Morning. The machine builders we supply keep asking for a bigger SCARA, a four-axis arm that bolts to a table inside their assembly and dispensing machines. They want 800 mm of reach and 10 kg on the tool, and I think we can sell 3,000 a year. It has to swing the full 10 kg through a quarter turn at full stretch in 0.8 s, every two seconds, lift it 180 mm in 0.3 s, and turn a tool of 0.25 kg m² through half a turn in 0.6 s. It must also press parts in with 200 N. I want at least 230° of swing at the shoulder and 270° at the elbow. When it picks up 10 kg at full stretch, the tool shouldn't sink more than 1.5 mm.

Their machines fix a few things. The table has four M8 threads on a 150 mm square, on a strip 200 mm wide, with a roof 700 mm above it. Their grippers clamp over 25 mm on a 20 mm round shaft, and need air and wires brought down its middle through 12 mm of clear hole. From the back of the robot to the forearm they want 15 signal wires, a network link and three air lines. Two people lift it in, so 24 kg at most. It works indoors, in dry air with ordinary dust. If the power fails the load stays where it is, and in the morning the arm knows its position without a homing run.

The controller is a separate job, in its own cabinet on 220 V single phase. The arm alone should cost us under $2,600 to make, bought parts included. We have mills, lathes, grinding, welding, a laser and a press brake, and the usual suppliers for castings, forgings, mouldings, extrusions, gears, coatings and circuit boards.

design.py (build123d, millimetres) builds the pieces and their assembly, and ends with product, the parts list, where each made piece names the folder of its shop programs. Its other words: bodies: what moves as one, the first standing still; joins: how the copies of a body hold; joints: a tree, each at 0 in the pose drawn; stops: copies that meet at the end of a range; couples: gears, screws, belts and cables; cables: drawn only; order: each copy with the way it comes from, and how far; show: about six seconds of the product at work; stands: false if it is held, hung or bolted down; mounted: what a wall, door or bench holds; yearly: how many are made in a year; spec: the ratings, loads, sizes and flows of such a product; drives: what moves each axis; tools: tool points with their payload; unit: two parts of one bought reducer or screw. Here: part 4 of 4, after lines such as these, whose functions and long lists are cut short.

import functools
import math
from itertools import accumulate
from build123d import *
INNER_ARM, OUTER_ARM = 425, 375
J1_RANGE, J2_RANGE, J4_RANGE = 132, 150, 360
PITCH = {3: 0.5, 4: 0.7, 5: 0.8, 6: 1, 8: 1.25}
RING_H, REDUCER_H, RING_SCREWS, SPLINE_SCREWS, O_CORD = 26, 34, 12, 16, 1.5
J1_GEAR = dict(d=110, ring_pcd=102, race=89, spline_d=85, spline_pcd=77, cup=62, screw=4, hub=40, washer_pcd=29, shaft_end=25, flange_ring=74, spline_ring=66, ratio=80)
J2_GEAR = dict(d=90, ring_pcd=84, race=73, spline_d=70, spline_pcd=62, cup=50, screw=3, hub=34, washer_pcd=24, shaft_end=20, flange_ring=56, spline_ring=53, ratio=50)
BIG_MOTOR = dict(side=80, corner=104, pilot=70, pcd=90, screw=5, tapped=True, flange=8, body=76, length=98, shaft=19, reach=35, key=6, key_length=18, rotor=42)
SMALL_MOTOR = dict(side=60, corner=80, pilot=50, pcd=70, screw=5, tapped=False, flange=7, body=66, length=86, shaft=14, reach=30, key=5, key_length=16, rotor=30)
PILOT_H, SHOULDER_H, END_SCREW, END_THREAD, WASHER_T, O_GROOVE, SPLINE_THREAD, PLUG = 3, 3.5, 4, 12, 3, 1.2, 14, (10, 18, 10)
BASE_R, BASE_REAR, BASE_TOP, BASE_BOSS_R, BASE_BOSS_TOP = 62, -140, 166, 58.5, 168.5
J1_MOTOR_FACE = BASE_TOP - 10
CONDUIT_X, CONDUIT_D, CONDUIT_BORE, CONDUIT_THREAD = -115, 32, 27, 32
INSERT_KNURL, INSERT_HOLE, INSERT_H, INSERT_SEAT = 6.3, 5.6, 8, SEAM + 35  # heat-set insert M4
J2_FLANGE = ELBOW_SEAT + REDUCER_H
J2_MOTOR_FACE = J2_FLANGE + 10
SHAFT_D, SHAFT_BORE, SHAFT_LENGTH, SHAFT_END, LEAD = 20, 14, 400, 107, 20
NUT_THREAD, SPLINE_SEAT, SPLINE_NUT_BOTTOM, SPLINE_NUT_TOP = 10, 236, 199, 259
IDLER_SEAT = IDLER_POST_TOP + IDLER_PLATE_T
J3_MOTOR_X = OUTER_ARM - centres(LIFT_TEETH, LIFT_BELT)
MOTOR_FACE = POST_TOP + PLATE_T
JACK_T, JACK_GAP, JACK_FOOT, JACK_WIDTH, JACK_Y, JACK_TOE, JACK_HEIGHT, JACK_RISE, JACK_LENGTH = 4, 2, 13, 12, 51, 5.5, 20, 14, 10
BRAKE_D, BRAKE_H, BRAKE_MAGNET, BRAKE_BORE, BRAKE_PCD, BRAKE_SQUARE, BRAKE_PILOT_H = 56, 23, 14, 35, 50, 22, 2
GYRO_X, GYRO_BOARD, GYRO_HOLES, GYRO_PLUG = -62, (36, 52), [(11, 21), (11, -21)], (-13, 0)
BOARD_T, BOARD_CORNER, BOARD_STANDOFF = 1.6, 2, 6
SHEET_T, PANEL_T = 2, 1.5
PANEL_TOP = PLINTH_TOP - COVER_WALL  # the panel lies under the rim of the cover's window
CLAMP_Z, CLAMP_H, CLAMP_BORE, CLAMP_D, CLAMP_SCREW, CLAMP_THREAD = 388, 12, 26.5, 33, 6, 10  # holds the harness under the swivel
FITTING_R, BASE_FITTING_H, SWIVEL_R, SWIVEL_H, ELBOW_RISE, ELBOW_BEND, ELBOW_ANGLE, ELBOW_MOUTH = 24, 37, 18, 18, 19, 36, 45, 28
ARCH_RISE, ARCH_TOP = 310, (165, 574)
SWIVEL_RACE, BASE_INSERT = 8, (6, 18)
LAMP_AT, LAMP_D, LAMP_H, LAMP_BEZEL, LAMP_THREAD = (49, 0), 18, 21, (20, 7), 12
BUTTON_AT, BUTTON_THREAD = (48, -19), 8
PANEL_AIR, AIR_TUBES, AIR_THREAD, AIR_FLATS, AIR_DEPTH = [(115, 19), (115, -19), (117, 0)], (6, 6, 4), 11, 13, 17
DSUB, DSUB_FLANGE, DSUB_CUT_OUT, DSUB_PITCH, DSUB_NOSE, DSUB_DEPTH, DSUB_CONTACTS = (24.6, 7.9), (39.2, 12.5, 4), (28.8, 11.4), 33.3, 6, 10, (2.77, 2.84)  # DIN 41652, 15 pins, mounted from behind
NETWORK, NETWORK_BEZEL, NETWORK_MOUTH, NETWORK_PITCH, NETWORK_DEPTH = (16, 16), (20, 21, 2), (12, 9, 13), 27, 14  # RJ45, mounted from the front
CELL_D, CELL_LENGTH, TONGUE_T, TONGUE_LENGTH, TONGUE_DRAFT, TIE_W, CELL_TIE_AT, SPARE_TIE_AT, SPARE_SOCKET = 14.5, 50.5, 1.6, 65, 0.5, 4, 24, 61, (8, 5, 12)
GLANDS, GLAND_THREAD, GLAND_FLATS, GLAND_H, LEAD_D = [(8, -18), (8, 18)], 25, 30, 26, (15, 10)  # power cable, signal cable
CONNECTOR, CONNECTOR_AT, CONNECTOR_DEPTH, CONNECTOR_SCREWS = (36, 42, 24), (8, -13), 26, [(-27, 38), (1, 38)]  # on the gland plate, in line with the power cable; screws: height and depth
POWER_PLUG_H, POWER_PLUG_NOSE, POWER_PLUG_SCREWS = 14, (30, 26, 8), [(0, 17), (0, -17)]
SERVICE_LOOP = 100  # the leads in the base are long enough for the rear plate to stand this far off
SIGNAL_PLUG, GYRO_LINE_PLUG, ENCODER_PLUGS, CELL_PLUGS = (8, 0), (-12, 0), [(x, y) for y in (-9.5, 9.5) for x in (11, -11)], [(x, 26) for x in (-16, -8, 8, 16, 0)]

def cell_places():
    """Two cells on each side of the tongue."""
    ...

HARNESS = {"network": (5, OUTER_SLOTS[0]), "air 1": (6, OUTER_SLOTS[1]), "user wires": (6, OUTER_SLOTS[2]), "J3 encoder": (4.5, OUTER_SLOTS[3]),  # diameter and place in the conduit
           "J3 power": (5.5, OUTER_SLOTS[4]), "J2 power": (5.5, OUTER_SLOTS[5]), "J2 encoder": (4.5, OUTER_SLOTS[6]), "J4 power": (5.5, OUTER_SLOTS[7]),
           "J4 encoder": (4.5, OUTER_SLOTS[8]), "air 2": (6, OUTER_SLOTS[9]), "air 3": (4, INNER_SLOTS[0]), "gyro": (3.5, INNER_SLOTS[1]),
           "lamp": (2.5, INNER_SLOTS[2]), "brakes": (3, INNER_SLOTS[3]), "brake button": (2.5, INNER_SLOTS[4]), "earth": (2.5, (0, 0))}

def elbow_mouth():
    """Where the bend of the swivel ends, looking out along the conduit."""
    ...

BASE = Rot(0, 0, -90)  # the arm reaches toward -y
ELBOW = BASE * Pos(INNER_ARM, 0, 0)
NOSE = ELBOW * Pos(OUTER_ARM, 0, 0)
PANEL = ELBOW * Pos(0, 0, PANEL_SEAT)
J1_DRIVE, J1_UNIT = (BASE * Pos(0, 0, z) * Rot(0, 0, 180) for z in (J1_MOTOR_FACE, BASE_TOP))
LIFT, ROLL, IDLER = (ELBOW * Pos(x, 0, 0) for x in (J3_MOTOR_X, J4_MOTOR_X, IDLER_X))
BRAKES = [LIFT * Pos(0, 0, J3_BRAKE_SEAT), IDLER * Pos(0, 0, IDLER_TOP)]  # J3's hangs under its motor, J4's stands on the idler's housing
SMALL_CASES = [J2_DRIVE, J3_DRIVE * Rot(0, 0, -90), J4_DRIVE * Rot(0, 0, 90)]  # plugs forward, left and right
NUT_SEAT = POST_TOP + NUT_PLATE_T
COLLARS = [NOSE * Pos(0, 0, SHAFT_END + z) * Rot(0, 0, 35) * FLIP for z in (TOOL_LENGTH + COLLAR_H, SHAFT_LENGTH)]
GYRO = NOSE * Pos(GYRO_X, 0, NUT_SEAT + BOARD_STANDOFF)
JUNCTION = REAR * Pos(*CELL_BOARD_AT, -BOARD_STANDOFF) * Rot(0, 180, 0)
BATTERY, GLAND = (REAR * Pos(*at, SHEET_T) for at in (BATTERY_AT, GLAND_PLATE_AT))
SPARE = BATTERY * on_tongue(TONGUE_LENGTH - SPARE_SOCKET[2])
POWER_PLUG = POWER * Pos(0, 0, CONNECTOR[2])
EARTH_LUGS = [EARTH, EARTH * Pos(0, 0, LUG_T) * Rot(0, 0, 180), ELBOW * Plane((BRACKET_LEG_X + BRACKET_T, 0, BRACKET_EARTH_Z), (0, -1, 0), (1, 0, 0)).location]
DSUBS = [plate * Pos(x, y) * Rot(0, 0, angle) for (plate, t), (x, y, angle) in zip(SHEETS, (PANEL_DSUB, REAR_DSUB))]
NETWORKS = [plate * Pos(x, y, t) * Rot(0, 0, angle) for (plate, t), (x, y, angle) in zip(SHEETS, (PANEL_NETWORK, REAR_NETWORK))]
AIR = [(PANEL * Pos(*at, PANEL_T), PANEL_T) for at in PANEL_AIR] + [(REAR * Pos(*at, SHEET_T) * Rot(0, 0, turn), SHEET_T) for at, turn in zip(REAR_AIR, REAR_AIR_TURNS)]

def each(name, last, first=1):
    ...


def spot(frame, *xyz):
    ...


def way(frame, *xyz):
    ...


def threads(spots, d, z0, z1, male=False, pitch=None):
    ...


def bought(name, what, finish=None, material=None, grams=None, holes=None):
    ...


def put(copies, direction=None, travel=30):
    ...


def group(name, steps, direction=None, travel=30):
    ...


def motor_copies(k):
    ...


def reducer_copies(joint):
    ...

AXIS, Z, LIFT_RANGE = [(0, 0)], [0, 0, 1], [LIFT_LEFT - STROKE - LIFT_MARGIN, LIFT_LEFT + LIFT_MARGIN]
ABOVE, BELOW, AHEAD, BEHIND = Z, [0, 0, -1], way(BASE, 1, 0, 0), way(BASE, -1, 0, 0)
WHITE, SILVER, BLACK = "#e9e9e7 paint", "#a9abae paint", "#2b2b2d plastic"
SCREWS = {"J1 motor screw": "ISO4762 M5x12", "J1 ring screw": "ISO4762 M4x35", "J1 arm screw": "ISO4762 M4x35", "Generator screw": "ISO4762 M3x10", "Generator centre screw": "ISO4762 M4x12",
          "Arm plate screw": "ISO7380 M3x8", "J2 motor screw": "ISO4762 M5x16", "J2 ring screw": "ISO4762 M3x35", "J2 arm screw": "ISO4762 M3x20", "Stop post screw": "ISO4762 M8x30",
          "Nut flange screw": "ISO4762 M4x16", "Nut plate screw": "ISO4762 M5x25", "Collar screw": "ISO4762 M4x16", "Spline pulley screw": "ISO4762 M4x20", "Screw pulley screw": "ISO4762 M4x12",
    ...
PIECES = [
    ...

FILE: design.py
    bought("Cover insert", f"heat-set insert M4 x {INSERT_H}, knurl {INSERT_KNURL} for a hole of {INSERT_HOLE}", "brass", "brass", holes=threads(AXIS, 4, 0, -INSERT_H)),
    bought("Power connector", "keyed power connector, cable half, 24 poles, 600 V 23 A, with screen clamp", BLACK, "PA6-GF30 V0", 50, threads(POWER_PLUG_SCREWS, 3, CONNECTOR[2], CONNECTOR[2] - 8)
           + [{"male": False, "d": 3, "pitch": PITCH[3], **{end: [x - CONNECTOR[0] / 2, CONNECTOR_AT[1] - y, depth - CONNECTOR_DEPTH] for end, x in (("from", 0), ("to", 8))}} for y, depth in CONNECTOR_SCREWS]),
    bought("Power plug", "keyed power connector, harness half, 24 poles, 600 V 23 A", BLACK, "PA6-GF30 V0", 35),
    bought("Earth lug", "ring cable lug M4", "tin", "copper"), bought("Earth washer", "serrated lock washer DIN 6798 A 4.3", "zinc steel", "spring steel"), *[bought(name, size) for name, size in SCREWS.items()],
]

BODIES = {
    "base": ["Base-1"],
    "J1 rotor": ["J1 rotor-1", "J1 key-1", "J1 wave generator-1", "J1 generator washer-1", "Generator centre screw-1", *each("Generator screw", 3)],
    "inner arm": ["Inner arm-1", "J1 circular spline-1", "J1 spline O-ring-1", "J2 circular spline-1", "J2 spline O-ring-1", "J1 stop screw-3", "J1 buffer-1", "Arm plate-1",
                  *each("J1 arm screw", SPLINE_SCREWS), *each("J2 arm screw", SPLINE_SCREWS), *each("Arm plate screw", 4)],
    "outer arm": [*[f"{name}-1" for name in ("Outer arm frame", "J2 flange O-ring", "J2 flexspline", "J2 output bearing", "Stop post", "Stop post screw", "J2 buffer", "Spline nut bearing", "Screw nut bearing", "Nut plate",
                                             "J3 belt", "J4 first belt", "J4 second belt", "Brake plate", "Idler housing", "Bearing spacer", "Bore circlip", "Idler plate", "Gyro board", "Panel bracket",
                                             "Harness clamp", "Harness clamp screw", "Top cover", "Spline cover", "User panel", "Swivel base", "Swivel nut", "Lamp", "Lamp nut", "Brake button", "Button nut",
                                             "Air fitting 4", "D-sub socket", "Network socket", "Earth screw")],
                  *[copy for name, count in (("Motor", 3), ("Encoder", 3), ("J2 motor screw", 4), ("J2 ring screw", RING_SCREWS), ("Nut flange screw", 12), ("Nut plate screw", 3), ("Nut plate dowel", 2),
                                             ("Motor plate", 2), ("Motor screw", 8), ("Plate screw", 12), ("Plate washer", 12), ("Brake", 2), ("Brake screw", 6), ("Brake plate dowel", 2), ("Brake plate screw", 4),
                                             ("Idler bearing outer ring", 2), ("Idler screw", 4), ("Tension bracket", 5), ("Tension bracket screw", 5), ("Jack screw", 5), ("Jack nut", 5),
                                             ("Board standoff", 2), ("Board screw", 2), ("Bracket screw", 2), ("Cover insert", 4), ("Cover screw", 4), ("Spline cover screw", 3), ("Panel screw", 6),
                                             ("Panel fixing screw", 2), ("Air fitting 6", 2), ("Air fitting nut", 3), ("Jack post", 2), ("Socket screw", 2), ("Socket nut", 2)) for copy in each(name, count)],
                  "Earth lug-3", "Earth washer-2"],
    "J2 rotor": ["Rotor-1", "Motor key-1", "J2 wave generator-1", "J2 generator washer-1", "Generator centre screw-2", *each("Generator screw", 6, 4)],
    "spline nut": ["Spline nut-1", "Spline pulley-1", *each("Spline pulley screw", 6)],
    "shaft": ["Shaft-1", *each("Stop collar", 2), *each("Collar screw", 2)],
    "screw nut": ["Screw nut-1", "Screw pulley-1", *each("Screw pulley screw", 6)],
    "J3 rotor": ["Rotor-2", "Motor key-2", "J3 motor pulley-1", *each("J3 pulley flange", 2), "J3 brake hub-1", "Brake disc-1", "End washer-1", "End screw-1"],
    "idler": ["Idler shaft-1", "Idler key-1", "Idler pulley-1", *each("Idler bearing inner ring", 2), "Inner spacer-1", "Shaft circlip-1",
              "Brake key-1", "J4 brake hub-1", "Brake disc-2", *each("End washer", 4, 3), *each("End screw", 3, 2)],
    "J4 rotor": ["Rotor-3", "Motor key-3", "J4 motor pulley-1", "End washer-2", "Long end screw-1"],
    "swivel": ["Swivel elbow-1"],
}


def hinge(name, carrier, moves, frame, z, **more):
    return {"name": name, "type": "hinge", "on": carrier, "moves": moves, "at": spot(frame, 0, 0, z), "axis": Z, **more}


def motor_steps(k):
    """A motor on its plate, with its key."""
    return [put(f"Motor plate-{k - 1}"), put(motor_copies(k), ABOVE, 35), put(each("Motor screw", 4 * k - 4, 4 * k - 7), ABOVE, 90), put(f"Motor key-{k}", AHEAD, 10)]


def brake_steps(k, joint):
    """A brake, onto its register."""
    return [put([f"Brake-{k}", f"Brake disc-{k}", f"{joint} brake hub-1"], ABOVE, 45), put(each("Brake screw", 3 * k, 3 * k - 2), ABOVE, 35)]


def jack_steps(*numbers):
    steps = [put([f"Tension bracket-{k}" for k in numbers], ABOVE, 20), put([f"Tension bracket screw-{k}" for k in numbers], ABOVE, 30)]
    for k in numbers:
        steps += [{"group": f"jack {k}", "steps": [put(f"Jack screw-{k}"), put(f"Jack nut-{k}", BEHIND, JACK_LENGTH)]}, {"put": [f"@jack {k}"], "path": [way(BASE, JACK_GAP + JACK_T + 0.5, 0, 0), [0, 0, 20]]}]
    return steps


def plate_steps(last, first=1):
    return [put(each("Plate washer", last, first), ABOVE, 10), put(each("Plate screw", last, first), ABOVE, 25)]


def panel_steps(k, outward):
    """Sockets and air fittings of the user panel (k = 1) or the rear plate (k = 2)."""
    inward, two = [-v for v in outward], lambda name: each(name, 2 * k, 2 * k - 1)
    return [put(f"D-sub socket-{k}", inward, 20), put(two("Jack post"), outward, 15), put(f"Network socket-{k}", outward, 20), put(two("Socket screw"), outward, 15), put(two("Socket nut"), inward, 20),
            put(two("Air fitting 6") + [f"Air fitting 4-{k}"], outward, 35), put(each("Air fitting nut", 3 * k, 3 * k - 2), inward, 30)]


CLINCHED, LEFT = [*each("Clinch standoff", 2), "Earth stud-1"], way(BASE, 0, 1, 0)
ORDER = [  # each O-ring is laid in a groove that looks up, and each wave generator goes onto its key in plain view
    put("Base-1"),
    {"put": ["J1 motor-1", "J1 rotor-1", "J1 encoder-1"], "path": [[0, 0, -40], way(BASE, -200, 0, 0)]},
    put(each("J1 motor screw", 4), ABOVE, 25), put("J1 key-1", BEHIND, 12), put("J1 flange O-ring-1", ABOVE, 35),
    put(reducer_copies("J1"), ABOVE, 35), put(each("J1 ring screw", RING_SCREWS), ABOVE, 45), put("J1 wave generator-1", ABOVE, 35),
    put("J1 generator washer-1", ABOVE, 15), put(["Generator centre screw-1", *each("Generator screw", 3)], ABOVE, 25),
    put("J1 spline O-ring-1", ABOVE, 10), put(each("J1 stop screw", 2), ABOVE, 20),
    *group("inner arm", [put("Inner arm-1"), put("J1 stop screw-3", BELOW, 20), put("J1 buffer-1", BELOW, 10)], ABOVE, 40), put(each("J1 arm screw", SPLINE_SCREWS), ABOVE, 50),
    put("J2 spline O-ring-1", ABOVE, 10),
    *group("elbow", [put("Outer arm frame-1"), put(each("Nut plate dowel", 2), ABOVE, 15), put(motor_copies(1), ABOVE, 70), put(each("J2 motor screw", 4), ABOVE, 100), put("Motor key-1", AHEAD, 12),
                     *group("J2 reducer", [put(reducer_copies("J2")), put("J2 flange O-ring-1", ABOVE, 10)], BELOW, 40), put(each("J2 ring screw", RING_SCREWS), BELOW, 45),
                     put("J2 wave generator-1", BELOW, 35), put("J2 generator washer-1", BELOW, 20), put(["Generator centre screw-2", *each("Generator screw", 6, 4)], BELOW, 30),
                     put("Stop post-1", BELOW, 10), put("Stop post screw-1", BELOW, 35), put("J2 buffer-1", BELOW, 30)], ABOVE, 30),
    put(each("J2 arm screw", SPLINE_SCREWS), BELOW, 65), put("Arm plate-1", BELOW, 10), put(each("Arm plate screw", 4), BELOW, 15),
    put(["Spline nut bearing-1", "Spline nut-1"], ABOVE, 105), put(each("Nut flange screw", 6), ABOVE, 80),
    put("Spline pulley-1", ABOVE, 60), put(each("Spline pulley screw", 6), ABOVE, 55), *jack_steps(1, 2, 5),
    *group("idler", [
        put("Idler housing-1"), put(["Idler bearing inner ring-1", "Idler bearing outer ring-1"], ABOVE, 50), put(["Bearing spacer-1", "Inner spacer-1"], ABOVE, 45),
        put(["Idler bearing inner ring-2", "Idler bearing outer ring-2"], ABOVE, 20), put("Bore circlip-1", ABOVE, 10), put("Idler plate-1", BELOW, 10), put(each("Idler screw", 4), BELOW, 20),
        *group("idler shaft", [put("Idler shaft-1"), put("Idler key-1", AHEAD, 10), put("Idler pulley-1", ABOVE, 90)], BELOW, 75),
        put("Shaft circlip-1", ABOVE, 30), put("Brake key-1", AHEAD, 10), *brake_steps(2, "J4"), put("End washer-4", ABOVE, 10), put("End screw-3", ABOVE, 20),
        put("J4 first belt-1", BELOW, 35), put("J4 second belt-1", BELOW, 25), put("End washer-3", BELOW, 10), put("End screw-2", BELOW, 20)], ABOVE, 70), *plate_steps(12, 9),
    *group("J3 drive", [  # it comes down with its belt, whose loop passes over the idler's housing and brake
        *motor_steps(2), *group("J3 pulley", [put("J3 motor pulley-1"), put("J3 pulley flange-1", ABOVE, 25), put("J3 pulley flange-2", BELOW, 10)], BELOW, 35),
        {"put": ["J3 belt-1"], "path": [way(BASE, J3_MOTOR_X - OUTER_ARM, 0, 0), [0, 0, -30]]},
        *group("J3 brake", [put("Brake plate-1"), put(each("Brake plate dowel", 2), ABOVE, 15), *brake_steps(1, "J3")], BELOW, 35), put(each("Brake plate screw", 4), ABOVE, 25),
        put("End washer-1", BELOW, 30), put("End screw-1", BELOW, 35)], ABOVE, 80),
    {"group": "J4 motor", "steps": [*motor_steps(3), put("J4 motor pulley-1", BELOW, 35), put("End washer-2", BELOW, 10), put("Long end screw-1", BELOW, 25)]},
    {"put": ["@J4 motor"], "path": [way(BASE, 10, 0, 0), [0, 0, 60]]}, *jack_steps(3, 4),  # down through the loops of both belts, and back into its own
    *group("screw spline", [put(["Shaft-1", "Screw nut-1", "Screw nut bearing-1"]), put("Nut plate-1", BELOW, 225), put(each("Nut flange screw", 12, 7), ABOVE, 25),
                            put("Screw pulley-1", BELOW, 200), put(each("Screw pulley screw", 6), BELOW, 20)], ABOVE, 220),
    put(each("Nut plate screw", 3), ABOVE, 35), *plate_steps(8),
    put(each("Board standoff", 2), ABOVE, 15), put("Gyro board-1", ABOVE, 15), put(each("Board screw", 2), ABOVE, 15),
    *group("panel bracket", [put("Panel bracket-1"), put("Earth lug-3", AHEAD, 10), put("Earth washer-2", AHEAD, 10), put("Earth screw-1", AHEAD, 15)], ABOVE, 60), put(each("Bracket screw", 2), ABOVE, 40),
    put("Harness clamp-1", AHEAD, 10), put("Harness clamp screw-1", BEHIND, 20),
    *group("user panel", [put("User panel-1"), *panel_steps(1, ABOVE), put(["Lamp-1", "Brake button-1"], ABOVE, 20), put(["Lamp nut-1", "Button nut-1"], BELOW, 20),
                          put(["Swivel base-1", "Swivel elbow-1"], ABOVE, 20), put("Swivel nut-1", BELOW, 15)], ABOVE, 40), put(each("Panel fixing screw", 2), ABOVE, 15),
    {"group": "top cover", "steps": [put("Top cover-1"), put(each("Cover insert", 4), BELOW, 50)]},  # threaded on the conduit beforehand; it goes on once the harness is plugged in
    {"put": ["@top cover"], "path": [[0, 0, 28], way(BASE, -10, 0, 0), [0, 0, 200]]}, put(each("Cover screw", 4), BELOW, 80), put(each("Panel screw", 6), ABOVE, 20),
    put("Spline cover-1", BELOW, 125), put(each("Spline cover screw", 3), BELOW, 40),
    put("Stop collar-1", BELOW, 45), put("Stop collar-2", ABOVE, 15), put(each("Collar screw", 2), way(COLLARS[0], 0, 1, 0), 30),
    put("Base fitting-1", ABOVE, 20),
    *group("rear plate", [  # every lead is plugged in while the plate stands SERVICE_LOOP behind the base
        put("Rear plate-1"), put(each("Clinch nut", 4), AHEAD, 10), put(CLINCHED, BEHIND, 15), *panel_steps(2, BEHIND), put("Junction board-1", AHEAD, 15), put(each("Board screw", 4, 3), AHEAD, 15),
        *[put(copy, AHEAD, 15) for copy in ("Earth lug-1", "Earth lug-2", "Earth washer-1", "Earth nut-1")],
        *group("glands", [put("Gland plate-1"), put(["Cable gland-1", "Signal gland-1"], BEHIND, 15), put(each("Gland nut", 2), AHEAD, 15),
                          *group("connector", [put("Connector bracket-1"), put("Power connector-1", AHEAD, 30), put(each("Connector screw", 2), LEFT, 15)], AHEAD, 20),
                          put(each("Connector bracket screw", 3), BEHIND, 15)], BEHIND, 60),
        put(each("Gland plate screw", 2), BEHIND, 15), put("Power plug-1", AHEAD, 15), put(each("Power plug screw", 2), AHEAD, 25)], BEHIND, SERVICE_LOOP),
    put(each("Rear plate screw", 4), BEHIND, 20),
    *group("battery", [put("Battery cover-1"), *[put(f"Cell-{k}", ABOVE if k < 3 else BELOW, 20) for k in (1, 2, 3, 4)], {"put": ["Cable tie-1"], "in_place": "tied"},
                       put("Spare socket-1", ABOVE, 15), {"put": ["Socket tie-1"], "in_place": "tied"}], BEHIND, 75),
    put(each("Battery cover screw", 2), BEHIND, 15),
]

# The controller, in its own cabinet, takes 220 V single phase through its own breaker and filter, and feeds the robot through a power and a signal cable.
#   The power cable, 15 mm and screened, has 16 motor cores and an earth of 0.75 mm2, and three sheathed 24 V pairs. Its connector bears 600 V and 23 A a pole,
#     17 A with all loaded; the earth poles make first, and stand with a wall between the motor poles and the 24 V poles.
#   310 V link, three phases and earth to each motor:
#     J1 750 W, 4.8 A rated and 17 A for 3 s, drive 1;  J2, J3 and J4 400 W, 2.8 A rated and 10 A for 3 s, drives 2 to 4.
#   24 V, fused at 2 A, by the power cable: the J3 and J4 brakes, 0.45 A each, in parallel on the brake output (they close without current);
#     lamp 20 mA, on the servo-on output; brake release button, on an input.
#   5 V, 0.7 A, by the signal cable to the junction board: four encoders and the gyro board, 0.1 A and one RS-485 pair each.
#     The screens of these leads and of the signal cable have a pin in each of the board's plugs, and are earthed through its two standoffs.
#   3.6 V from four cells, through the junction board's diodes and resettable fuse: the encoders' turn counters, 0.15 mA while the controller is off.
#     The plugs of the cells' leads and the spare socket come out with the battery cover; each cell's lead is drawn as one length
#   Earth: from the power plug to the stud on the rear plate, and from there to the panel bracket; to each motor's case by its fourth core.
#     The base, the frame and the user panel are screwed to these on bare faces.
#   The stop button is on the controller and the pendant, with two channels; it makes a stop of category 1 (IEC 60204-1). All four drives brake at their peak torque,
#     from full speed with 10 kg J1 in 0.49 s, J2 in 0.36 s and J3 in 60 mm. Then, and at once if the mains fail, the torque is cut, relays short
#     the motors' windings, and the brakes close. The controller slows each axis before the end of its range; the buffered stops are for teaching speed.
#   For the user, from the rear plate to the user panel: 15 wires of 30 V 0.5 A, one Cat5e link, and three air tubes of 6 bar.
ORANGE, GREEN, GREY, BLUE, RED, AIR_TUBE, EARTH_WIRE = (f"{colour} plastic" for colour in ("#d9731a", "#2f7d46", "#77797c", "#27509b", "#b3261e", "#6fb3e0", "#b5c22a"))
BEND = 3.25  # bend radius in diameters


def corners(frame, points):
    return [(frame * Pos(*p)).position for p in points]


def leaving(frame, at, toward, length):
    """A lead's end, and its first corner that far out."""
    return corners(frame, [at, Vector(at) + Vector(toward) * length])


def motor_plug(axis, kind, side, length):
    frame, motor = (J1_DRIVE, BIG_MOTOR) if axis == 1 else (SMALL_CASES[axis - 2], SMALL_MOTOR)
    return leaving(frame, ((motor["side"] + PLUG[0]) / 2, side * PLUG[1] / 2, PLUG[2] / 2 + 2 - motor["body" if kind == "power" else "length"]), (0, side, 0), length)


def pole(right, up, length):
    return leaving(POWER_PLUG, (right, -up, POWER_PLUG_H), Z, length)


def board_plug(board, at, length):
    return leaving(board, (*at, BOARD_T + 1.4), Z, length)


def air_port(k, length):
    return leaving(AIR[k][0], (-5, 0, -AIR_DEPTH), (-1, 0, 0), length)


def socket_back(socket, depth, length):
    return leaving(socket, (0, 0, -depth), BELOW, length)


def socket_side(socket, size, depth, length):
    return leaving(socket, (-size[0] / 2, 0, 3 - depth), (-1, 0, 0), length)


def gland_mouth(k, length):
    return leaving(GLAND, (*GLANDS[k], SHEET_T + GLAND_H), BELOW, length)


def cell_end(k, length):
    return leaving(BATTERY * cell_places()[k], (0, 0, CELL_LENGTH), Z, length)


def lug_end(k, length):
    return leaving(EARTH_LUGS[k], (11, 0, 1.7), (1, 0, 0), length)


def brake_outlet(k, side, length):
    return leaving(BRAKES[k], (-BRAKE_D / 2 - 2, 4 * side, 8), (0, side, 0), length)


def laid(body, path, d):
    """The points and headings of a lead that runs straight from corner to corner and rounds each."""
    ways = [(b - a).normalized() for a, b in zip(path, path[1:])]
    points = [(path[0], ways[0])]
    for corner, before, after in zip(path[1:], ways, ways[1:]):
        half, r = math.radians(before.get_angle(after)) / 2, BEND * d
        middle = [(corner + (after - before).normalized() * r * (1 / math.cos(half) - 1), (before + after).normalized())] if half > 0.3 else []
        points += [(corner - before * r * math.tan(half), before), *middle, (corner + after * r * math.tan(half), after)] if half > 0.02 else []
    return [[body, [round(v, 2) for v in at], [round(v, 3) for v in heading]] for at, heading in [*points, (path[-1], ways[-1])]]


def through(body, frame, *points):
    """Points (x, y, z, dx, dy, dz) of a cable on one body."""
    return [[body, spot(frame, *p[:3]), way(frame, *p[3:])] for p in points]


def arch(u=0, v=0):
    """Over the conduit's arch, u outward of its centre line and v to the left."""
    mouth = PANEL * Pos(0, 0, PANEL_T) * elbow_mouth().location
    return [*through("base", BASE, (CONDUIT_X - u, v, BASE_TOP + BASE_FITTING_H - 10, 0, 0, 1), (CONDUIT_X - u, v, ARCH_RISE, 0, 0, 1)),
            *through("inner arm", BASE, (ARCH_TOP[0], v, ARCH_TOP[1] + u, 1, 0, 0)), *through("swivel", mouth, (u, v, ELBOW_MOUTH - 10, 0, 0, -1))]


def base_lead(d, colour, start, via, end):
    return {"d": d, "finish": colour, "through": laid("base", [*start, *corners(BASE, via), *end[::-1]], d)}


def conduit_lead(name, colour, start, in_base, rises_at, turns_at, in_arm, end):
    """From its plug in the base, up through the conduit and the swivel, to its plug in the outer arm.
    Between the base fitting and the harness clamp it lies loose, so that the twist of J2 spreads over the whole conduit; it is drawn untwisted."""
    (d, (u, v)), swivel = HARNESS[name], PANEL * Pos(0, 0, PANEL_T)
    below = [*start, *corners(BASE, [*in_base, (CONDUIT_X - u, v, rises_at), (CONDUIT_X - u, v, BASE_TOP + 4)])]
    bend = through("swivel", swivel * elbow_mouth().location, (u, v, 0, 0, 0, -1)) + through("swivel", swivel, (u, v, ELBOW_RISE, 0, 0, -1))
    above = [*corners(ELBOW, [(u, v, CLAMP_Z + CLAMP_H / 2), (u, v, turns_at), *in_arm]), *end[::-1]]
    return {"d": d, "finish": colour, "through": laid("base", below, d) + arch(u, v) + bend + laid("outer arm", above, d)}


CABLES = [  # in the outer arm the leads are tied to the motors and plates, clear of the belts; the ties are left out
    {"d": CONDUIT_D, "finish": BLACK, "through": arch()},
    conduit_lead("J2 power", ORANGE, pole(-10, 8, 23), [(-65, -6, 117)], 149, 369, [(15, -44, 350)], motor_plug(2, "power", 1, 17)),
    conduit_lead("J3 power", ORANGE, pole(-3, 8, 29), [(-57, -2, 99)], 150, 357, [(34, 39, 363)], motor_plug(3, "power", -1, 3)),
    conduit_lead("J4 power", ORANGE, pole(4, 8, 14), [(-56, -17, 60)], 153, 365, [(48, -39, 362)], motor_plug(4, "power", 1, 3)),
    conduit_lead("J2 encoder", GREEN, board_plug(JUNCTION, ENCODER_PLUGS[1], 13), [(-60, 6, 51)], 152, 371, [(10, -46, 358)], motor_plug(2, "encoder", 1, 12)),
    conduit_lead("J3 encoder", GREEN, board_plug(JUNCTION, ENCODER_PLUGS[2], 27), [(-59, 18, 89)], 152, 379, [(0, 9, 370), (18, 2, 357)], motor_plug(3, "encoder", -1, 7)),
    conduit_lead("J4 encoder", GREEN, board_plug(JUNCTION, ENCODER_PLUGS[3], 10), [(-70, 24, 64), (-78, 17, 83)], 144, 369, [(18, -17, 367), (49, -39, 372)], motor_plug(4, "encoder", 1, 12)),
    conduit_lead("gyro", GREEN, board_plug(JUNCTION, GYRO_LINE_PLUG, 7), [(-82, 28, 44), (-87, 30, 81)], 148, 357, [(112, 55, 360)], board_plug(GYRO, GYRO_PLUG, 38)),
    conduit_lead("brakes", GREY, pole(-10, -8, 10), [(-65, 1, 34)], 155, 372, [(41, -12, 349)], brake_outlet(0, -1, 12)),
    conduit_lead("lamp", GREY, pole(-3, -8, 6), [(-59, -2, 38)], 156, 363, [(10, 23, 367)], leaving(PANEL, (*LAMP_AT, PANEL_T - 10), BELOW, 5)),
    conduit_lead("brake button", GREY, pole(4, -8, 8), [(-66, -7, 41)], 156, 379, [(16, -3, 361)], leaving(PANEL, (*BUTTON_AT, PANEL_T - 12), BELOW, 4)),
    conduit_lead("earth", EARTH_WIRE, lug_end(1, 7), [(-86, 26, 91)], 155, 362, [(-18, -18, 362)], lug_end(2, 13)),
    conduit_lead("network", BLUE, socket_back(NETWORKS[1], NETWORK_DEPTH, 42), [(-87, 12, 112)], 143, 356, [(41, -3, 371)], socket_side(NETWORKS[0], NETWORK, NETWORK_DEPTH, 22)),
    conduit_lead("user wires", GREY, socket_back(DSUBS[1], DSUB_DEPTH, 13), [(-103, 30, 109), (-83, 43, 89), (-57, 37, 141)], 137, 352, [(35, 31, 369)], socket_side(DSUBS[0], DSUB, DSUB_DEPTH, 15)),
    conduit_lead("air 1", AIR_TUBE, air_port(3, 22), [(-81, 20, 81), (-82, 35, 113)], 143, 357, [(52, 26, 369), (75, 52, 399)], air_port(0, 12)),
    conduit_lead("air 2", AIR_TUBE, air_port(4, 32), [(-67, -14, 83)], 136, 371, [(34, -17, 354), (59, -25, 401)], air_port(1, 5)),
    conduit_lead("air 3", AIR_TUBE, air_port(5, 15), [(-96, 3, 78), (-76, 11, 104)], 148, 363, [(25, 6, 368)], air_port(2, 56)),
    {"d": 3, "finish": GREY, "through": laid("outer arm", [*brake_outlet(0, 1, 7), *corners(ELBOW, [(40, 38, 312)]), *brake_outlet(1, 1, 27)[::-1]], 3)},  # from brake to brake
    {"d": LEAD_D[0], "finish": BLACK, "through": laid("base", gland_mouth(0, SHEET_T + GLAND_H + CONNECTOR_DEPTH), LEAD_D[0])},  # power cable; both cables are drawn from their glands inward
    base_lead(LEAD_D[1], BLACK, gland_mouth(1, 64), [], board_plug(JUNCTION, SIGNAL_PLUG, 57)),
    base_lead(5.5, ORANGE, pole(11, 8, 23), [(-58, 45, 30), (-58, 46, 82)], motor_plug(1, "power", -1, 5)),
    base_lead(4.5, GREEN, board_plug(JUNCTION, ENCODER_PLUGS[0], 36), [(-98, 52, 115), (-80, 38, 125)], motor_plug(1, "encoder", -1, 13)),
    base_lead(2.5, EARTH_WIRE, pole(12, 0, 13), [(-72, -47, 21)], lug_end(0, 8)),
    base_lead(2, RED, cell_end(0, 5), [(-74, -19, 134)], board_plug(JUNCTION, CELL_PLUGS[3], 9)),
    base_lead(2, RED, cell_end(1, 2), [(-66, -23, 131)], board_plug(JUNCTION, CELL_PLUGS[2], 25)),
    base_lead(2, RED, cell_end(2, 23), [(-73, 24, 78)], board_plug(JUNCTION, CELL_PLUGS[1], 11)),
    base_lead(2, RED, cell_end(3, 19), [(-71, 1, 88)], board_plug(JUNCTION, CELL_PLUGS[0], 50)),
    base_lead(2, RED, leaving(SPARE, (0, -SPARE_SOCKET[1] / 2, SPARE_SOCKET[2]), Z, 14), [(-54, 2, 101)], board_plug(JUNCTION, CELL_PLUGS[4], 46)),
]

product = {
    "name": "Four-axis SCARA robot, 800 mm reach, 10 kg",
    "yearly": 3000,
    "pieces": {name: words for some in PIECES for name, words in some.items()},
    "bodies": BODIES,
    "joins": [["J1 key-1", "J1 rotor-1", "glue"], ["Motor key-1", "Rotor-1", "glue"], *[[flange, "J3 motor pulley-1", "press"] for flange in each("J3 pulley flange", 2)],
              ["Idler pulley-1", "Idler shaft-1", "press"],  # warmed to 150 C and dropped on; the fit alone carries more than twice the peak torque
              ["J1 buffer-1", "J1 stop screw-3", "glue"], ["J2 buffer-1", "Stop post-1", "glue"],
              *[[pin, seat, "press"] for name, seat in (("Nut plate dowel", "Outer arm frame-1"), ("Brake plate dowel", "Brake plate-1")) for pin in each(name, 2)],
              *[[collar, "Shaft-1", "clamp"] for collar in each("Stop collar", 2)], *[[ring, "Idler shaft-1", "press"] for ring in each("Idler bearing inner ring", 2)],
              *[[insert, "Top cover-1", "press"] for insert in each("Cover insert", 4)],  # melted in hot, so that the plastic fills their knurl
              *[[fastener, "Rear plate-1", "press"] for fastener in CLINCHED + each("Clinch nut", 4)],
              ["Bore circlip-1", "Idler housing-1", "snap"], ["Shaft circlip-1", "Idler shaft-1", "snap"],
              *[["Cable tie-1", held, "tie"] for held in (*each("Cell", 4), "Battery cover-1")], *[["Socket tie-1", held, "tie"] for held in ("Spare socket-1", "Battery cover-1")]],
    "joints": [
        hinge("J1", "base", "inner arm", BASE, BASE_TOP + RING_H / 2, range=[-J1_RANGE, J1_RANGE]),
        hinge("J2", "inner arm", "outer arm", ELBOW, J2_FLANGE - RING_H / 2, range=[-J2_RANGE, J2_RANGE]),
        hinge("J4", "outer arm", "spline nut", NOSE, SPLINE_SEAT, range=[-J4_RANGE, J4_RANGE]),
        {"name": "J3", "type": "slide", "on": "spline nut", "moves": "shaft", "at": spot(NOSE, 0, 0, SPLINE_SEAT), "axis": Z, "range": LIFT_RANGE},  # from stop to stop; the controller uses 200 of it
        hinge("J1 rotor", "base", "J1 rotor", BASE, J1_MOTOR_FACE), hinge("J2 rotor", "outer arm", "J2 rotor", ELBOW, J2_MOTOR_FACE),
        hinge("screw nut", "outer arm", "screw nut", NOSE, NUT_SEAT), hinge("J3 rotor", "outer arm", "J3 rotor", LIFT, MOTOR_FACE),
        hinge("idler", "outer arm", "idler", IDLER, IDLER_SEAT), hinge("J4 rotor", "outer arm", "J4 rotor", ROLL, MOTOR_FACE),
        hinge("conduit swivel", "outer arm", "swivel", ELBOW, PANEL_TOP + SWIVEL_RACE + 2, range=[-180, 180], slack=True)],  # the conduit turns it
    "stops": [{"joint": "J3", "at": LIFT_RANGE[0], "between": ["Stop collar-2", "Screw nut-1"]}, {"joint": "J3", "at": LIFT_RANGE[1], "between": ["Stop collar-1", "Spline nut-1"]}],
    "couples": [
        {"follows": "J1 rotor", "drive": "J1", "ratio": J1_GEAR["ratio"] + 1, "between": ["J1 wave generator-1", "J1 circular spline-1"], "unit": True},
        {"follows": "J2 rotor", "drive": "J2", "ratio": -J2_GEAR["ratio"] - 1, "between": ["J2 wave generator-1", "J2 circular spline-1"], "unit": True},
        {"follows": "screw nut", "drive": "J3", "ratio": -360 / LEAD, "between": ["Screw nut-1", "Shaft-1"], "unit": True},  # it also turns with J4, degree for degree, or the shaft would climb; a couple has one drive
        {"follows": "J3 rotor", "drive": "screw nut", "between": ["J3 motor pulley-1", "Screw pulley-1"], "belt": "J3 belt-1"},
        {"follows": "idler", "drive": "J4", "between": ["Idler shaft-1", "Spline pulley-1"], "belt": "J4 second belt-1"},
        {"follows": "J4 rotor", "drive": "idler", "between": ["J4 motor pulley-1", "Idler pulley-1"], "belt": "J4 first belt-1"}],
    "drives": [  # J1 and J2 are rated by their reducers, J3 by its motor, J4 by its second belt; the controller limits the peaks
        {"joint": "J1", "by": ["J1 motor-1", "J1 rotor-1"], "rated": 82, "peak": 170, "speed": 400, "brake": False},
        {"joint": "J2", "by": ["Motor-1", "Rotor-1"], "rated": 33, "peak": 73, "speed": 750, "brake": False},
        {"joint": "J3", "by": ["Motor-2", "Rotor-2"], "rated": 380, "peak": 800, "speed": 1600, "brake": True, "with": "J4"},
        {"joint": "J4", "by": ["Motor-3", "Rotor-3"], "rated": 8, "peak": 12, "speed": 2700, "brake": True}],  # without this brake the load would wind the shaft down through the braked screw nut
    "tools": [{"on": "Shaft-1", "at": spot(NOSE, 0, 0, SHAFT_END), "payload_kg": 10}],
    "cables": CABLES,
    "order": ORDER,
    "show": [
        {"move": {"J1": -35, "J2": -70, "conduit swivel": 70, "J3": 45}, "seconds": 1.1}, {"move": {"J3": -95}, "seconds": 0.6}, {"move": {"J3": 45}, "seconds": 0.6},
        {"move": {"J1": 45, "J2": 95, "conduit swivel": -95, "J4": 270}, "seconds": 1.6}, {"move": {"J3": -95}, "seconds": 0.6}, {"move": {"J3": 45}, "seconds": 0.6},
        {"move": {"J1": 0, "J2": 0, "conduit swivel": 0, "J3": 0, "J4": 0}, "seconds": 1.1}],
    "stands": False,
    "mounted": ["Base-1"],
    "spec": {"grams": 20500, "size": [170, 1023, None], "volts": 220, "mates": [["Base-1", "holes 150"]],
             "loads": [{"on": "Shaft-1", "newtons": newtons, "way": direction, "at": spot(NOSE, 0, 0, SHAFT_END)} for newtons, direction in ((200, ABOVE), (100, BELOW))]},  # pressing; payload
}
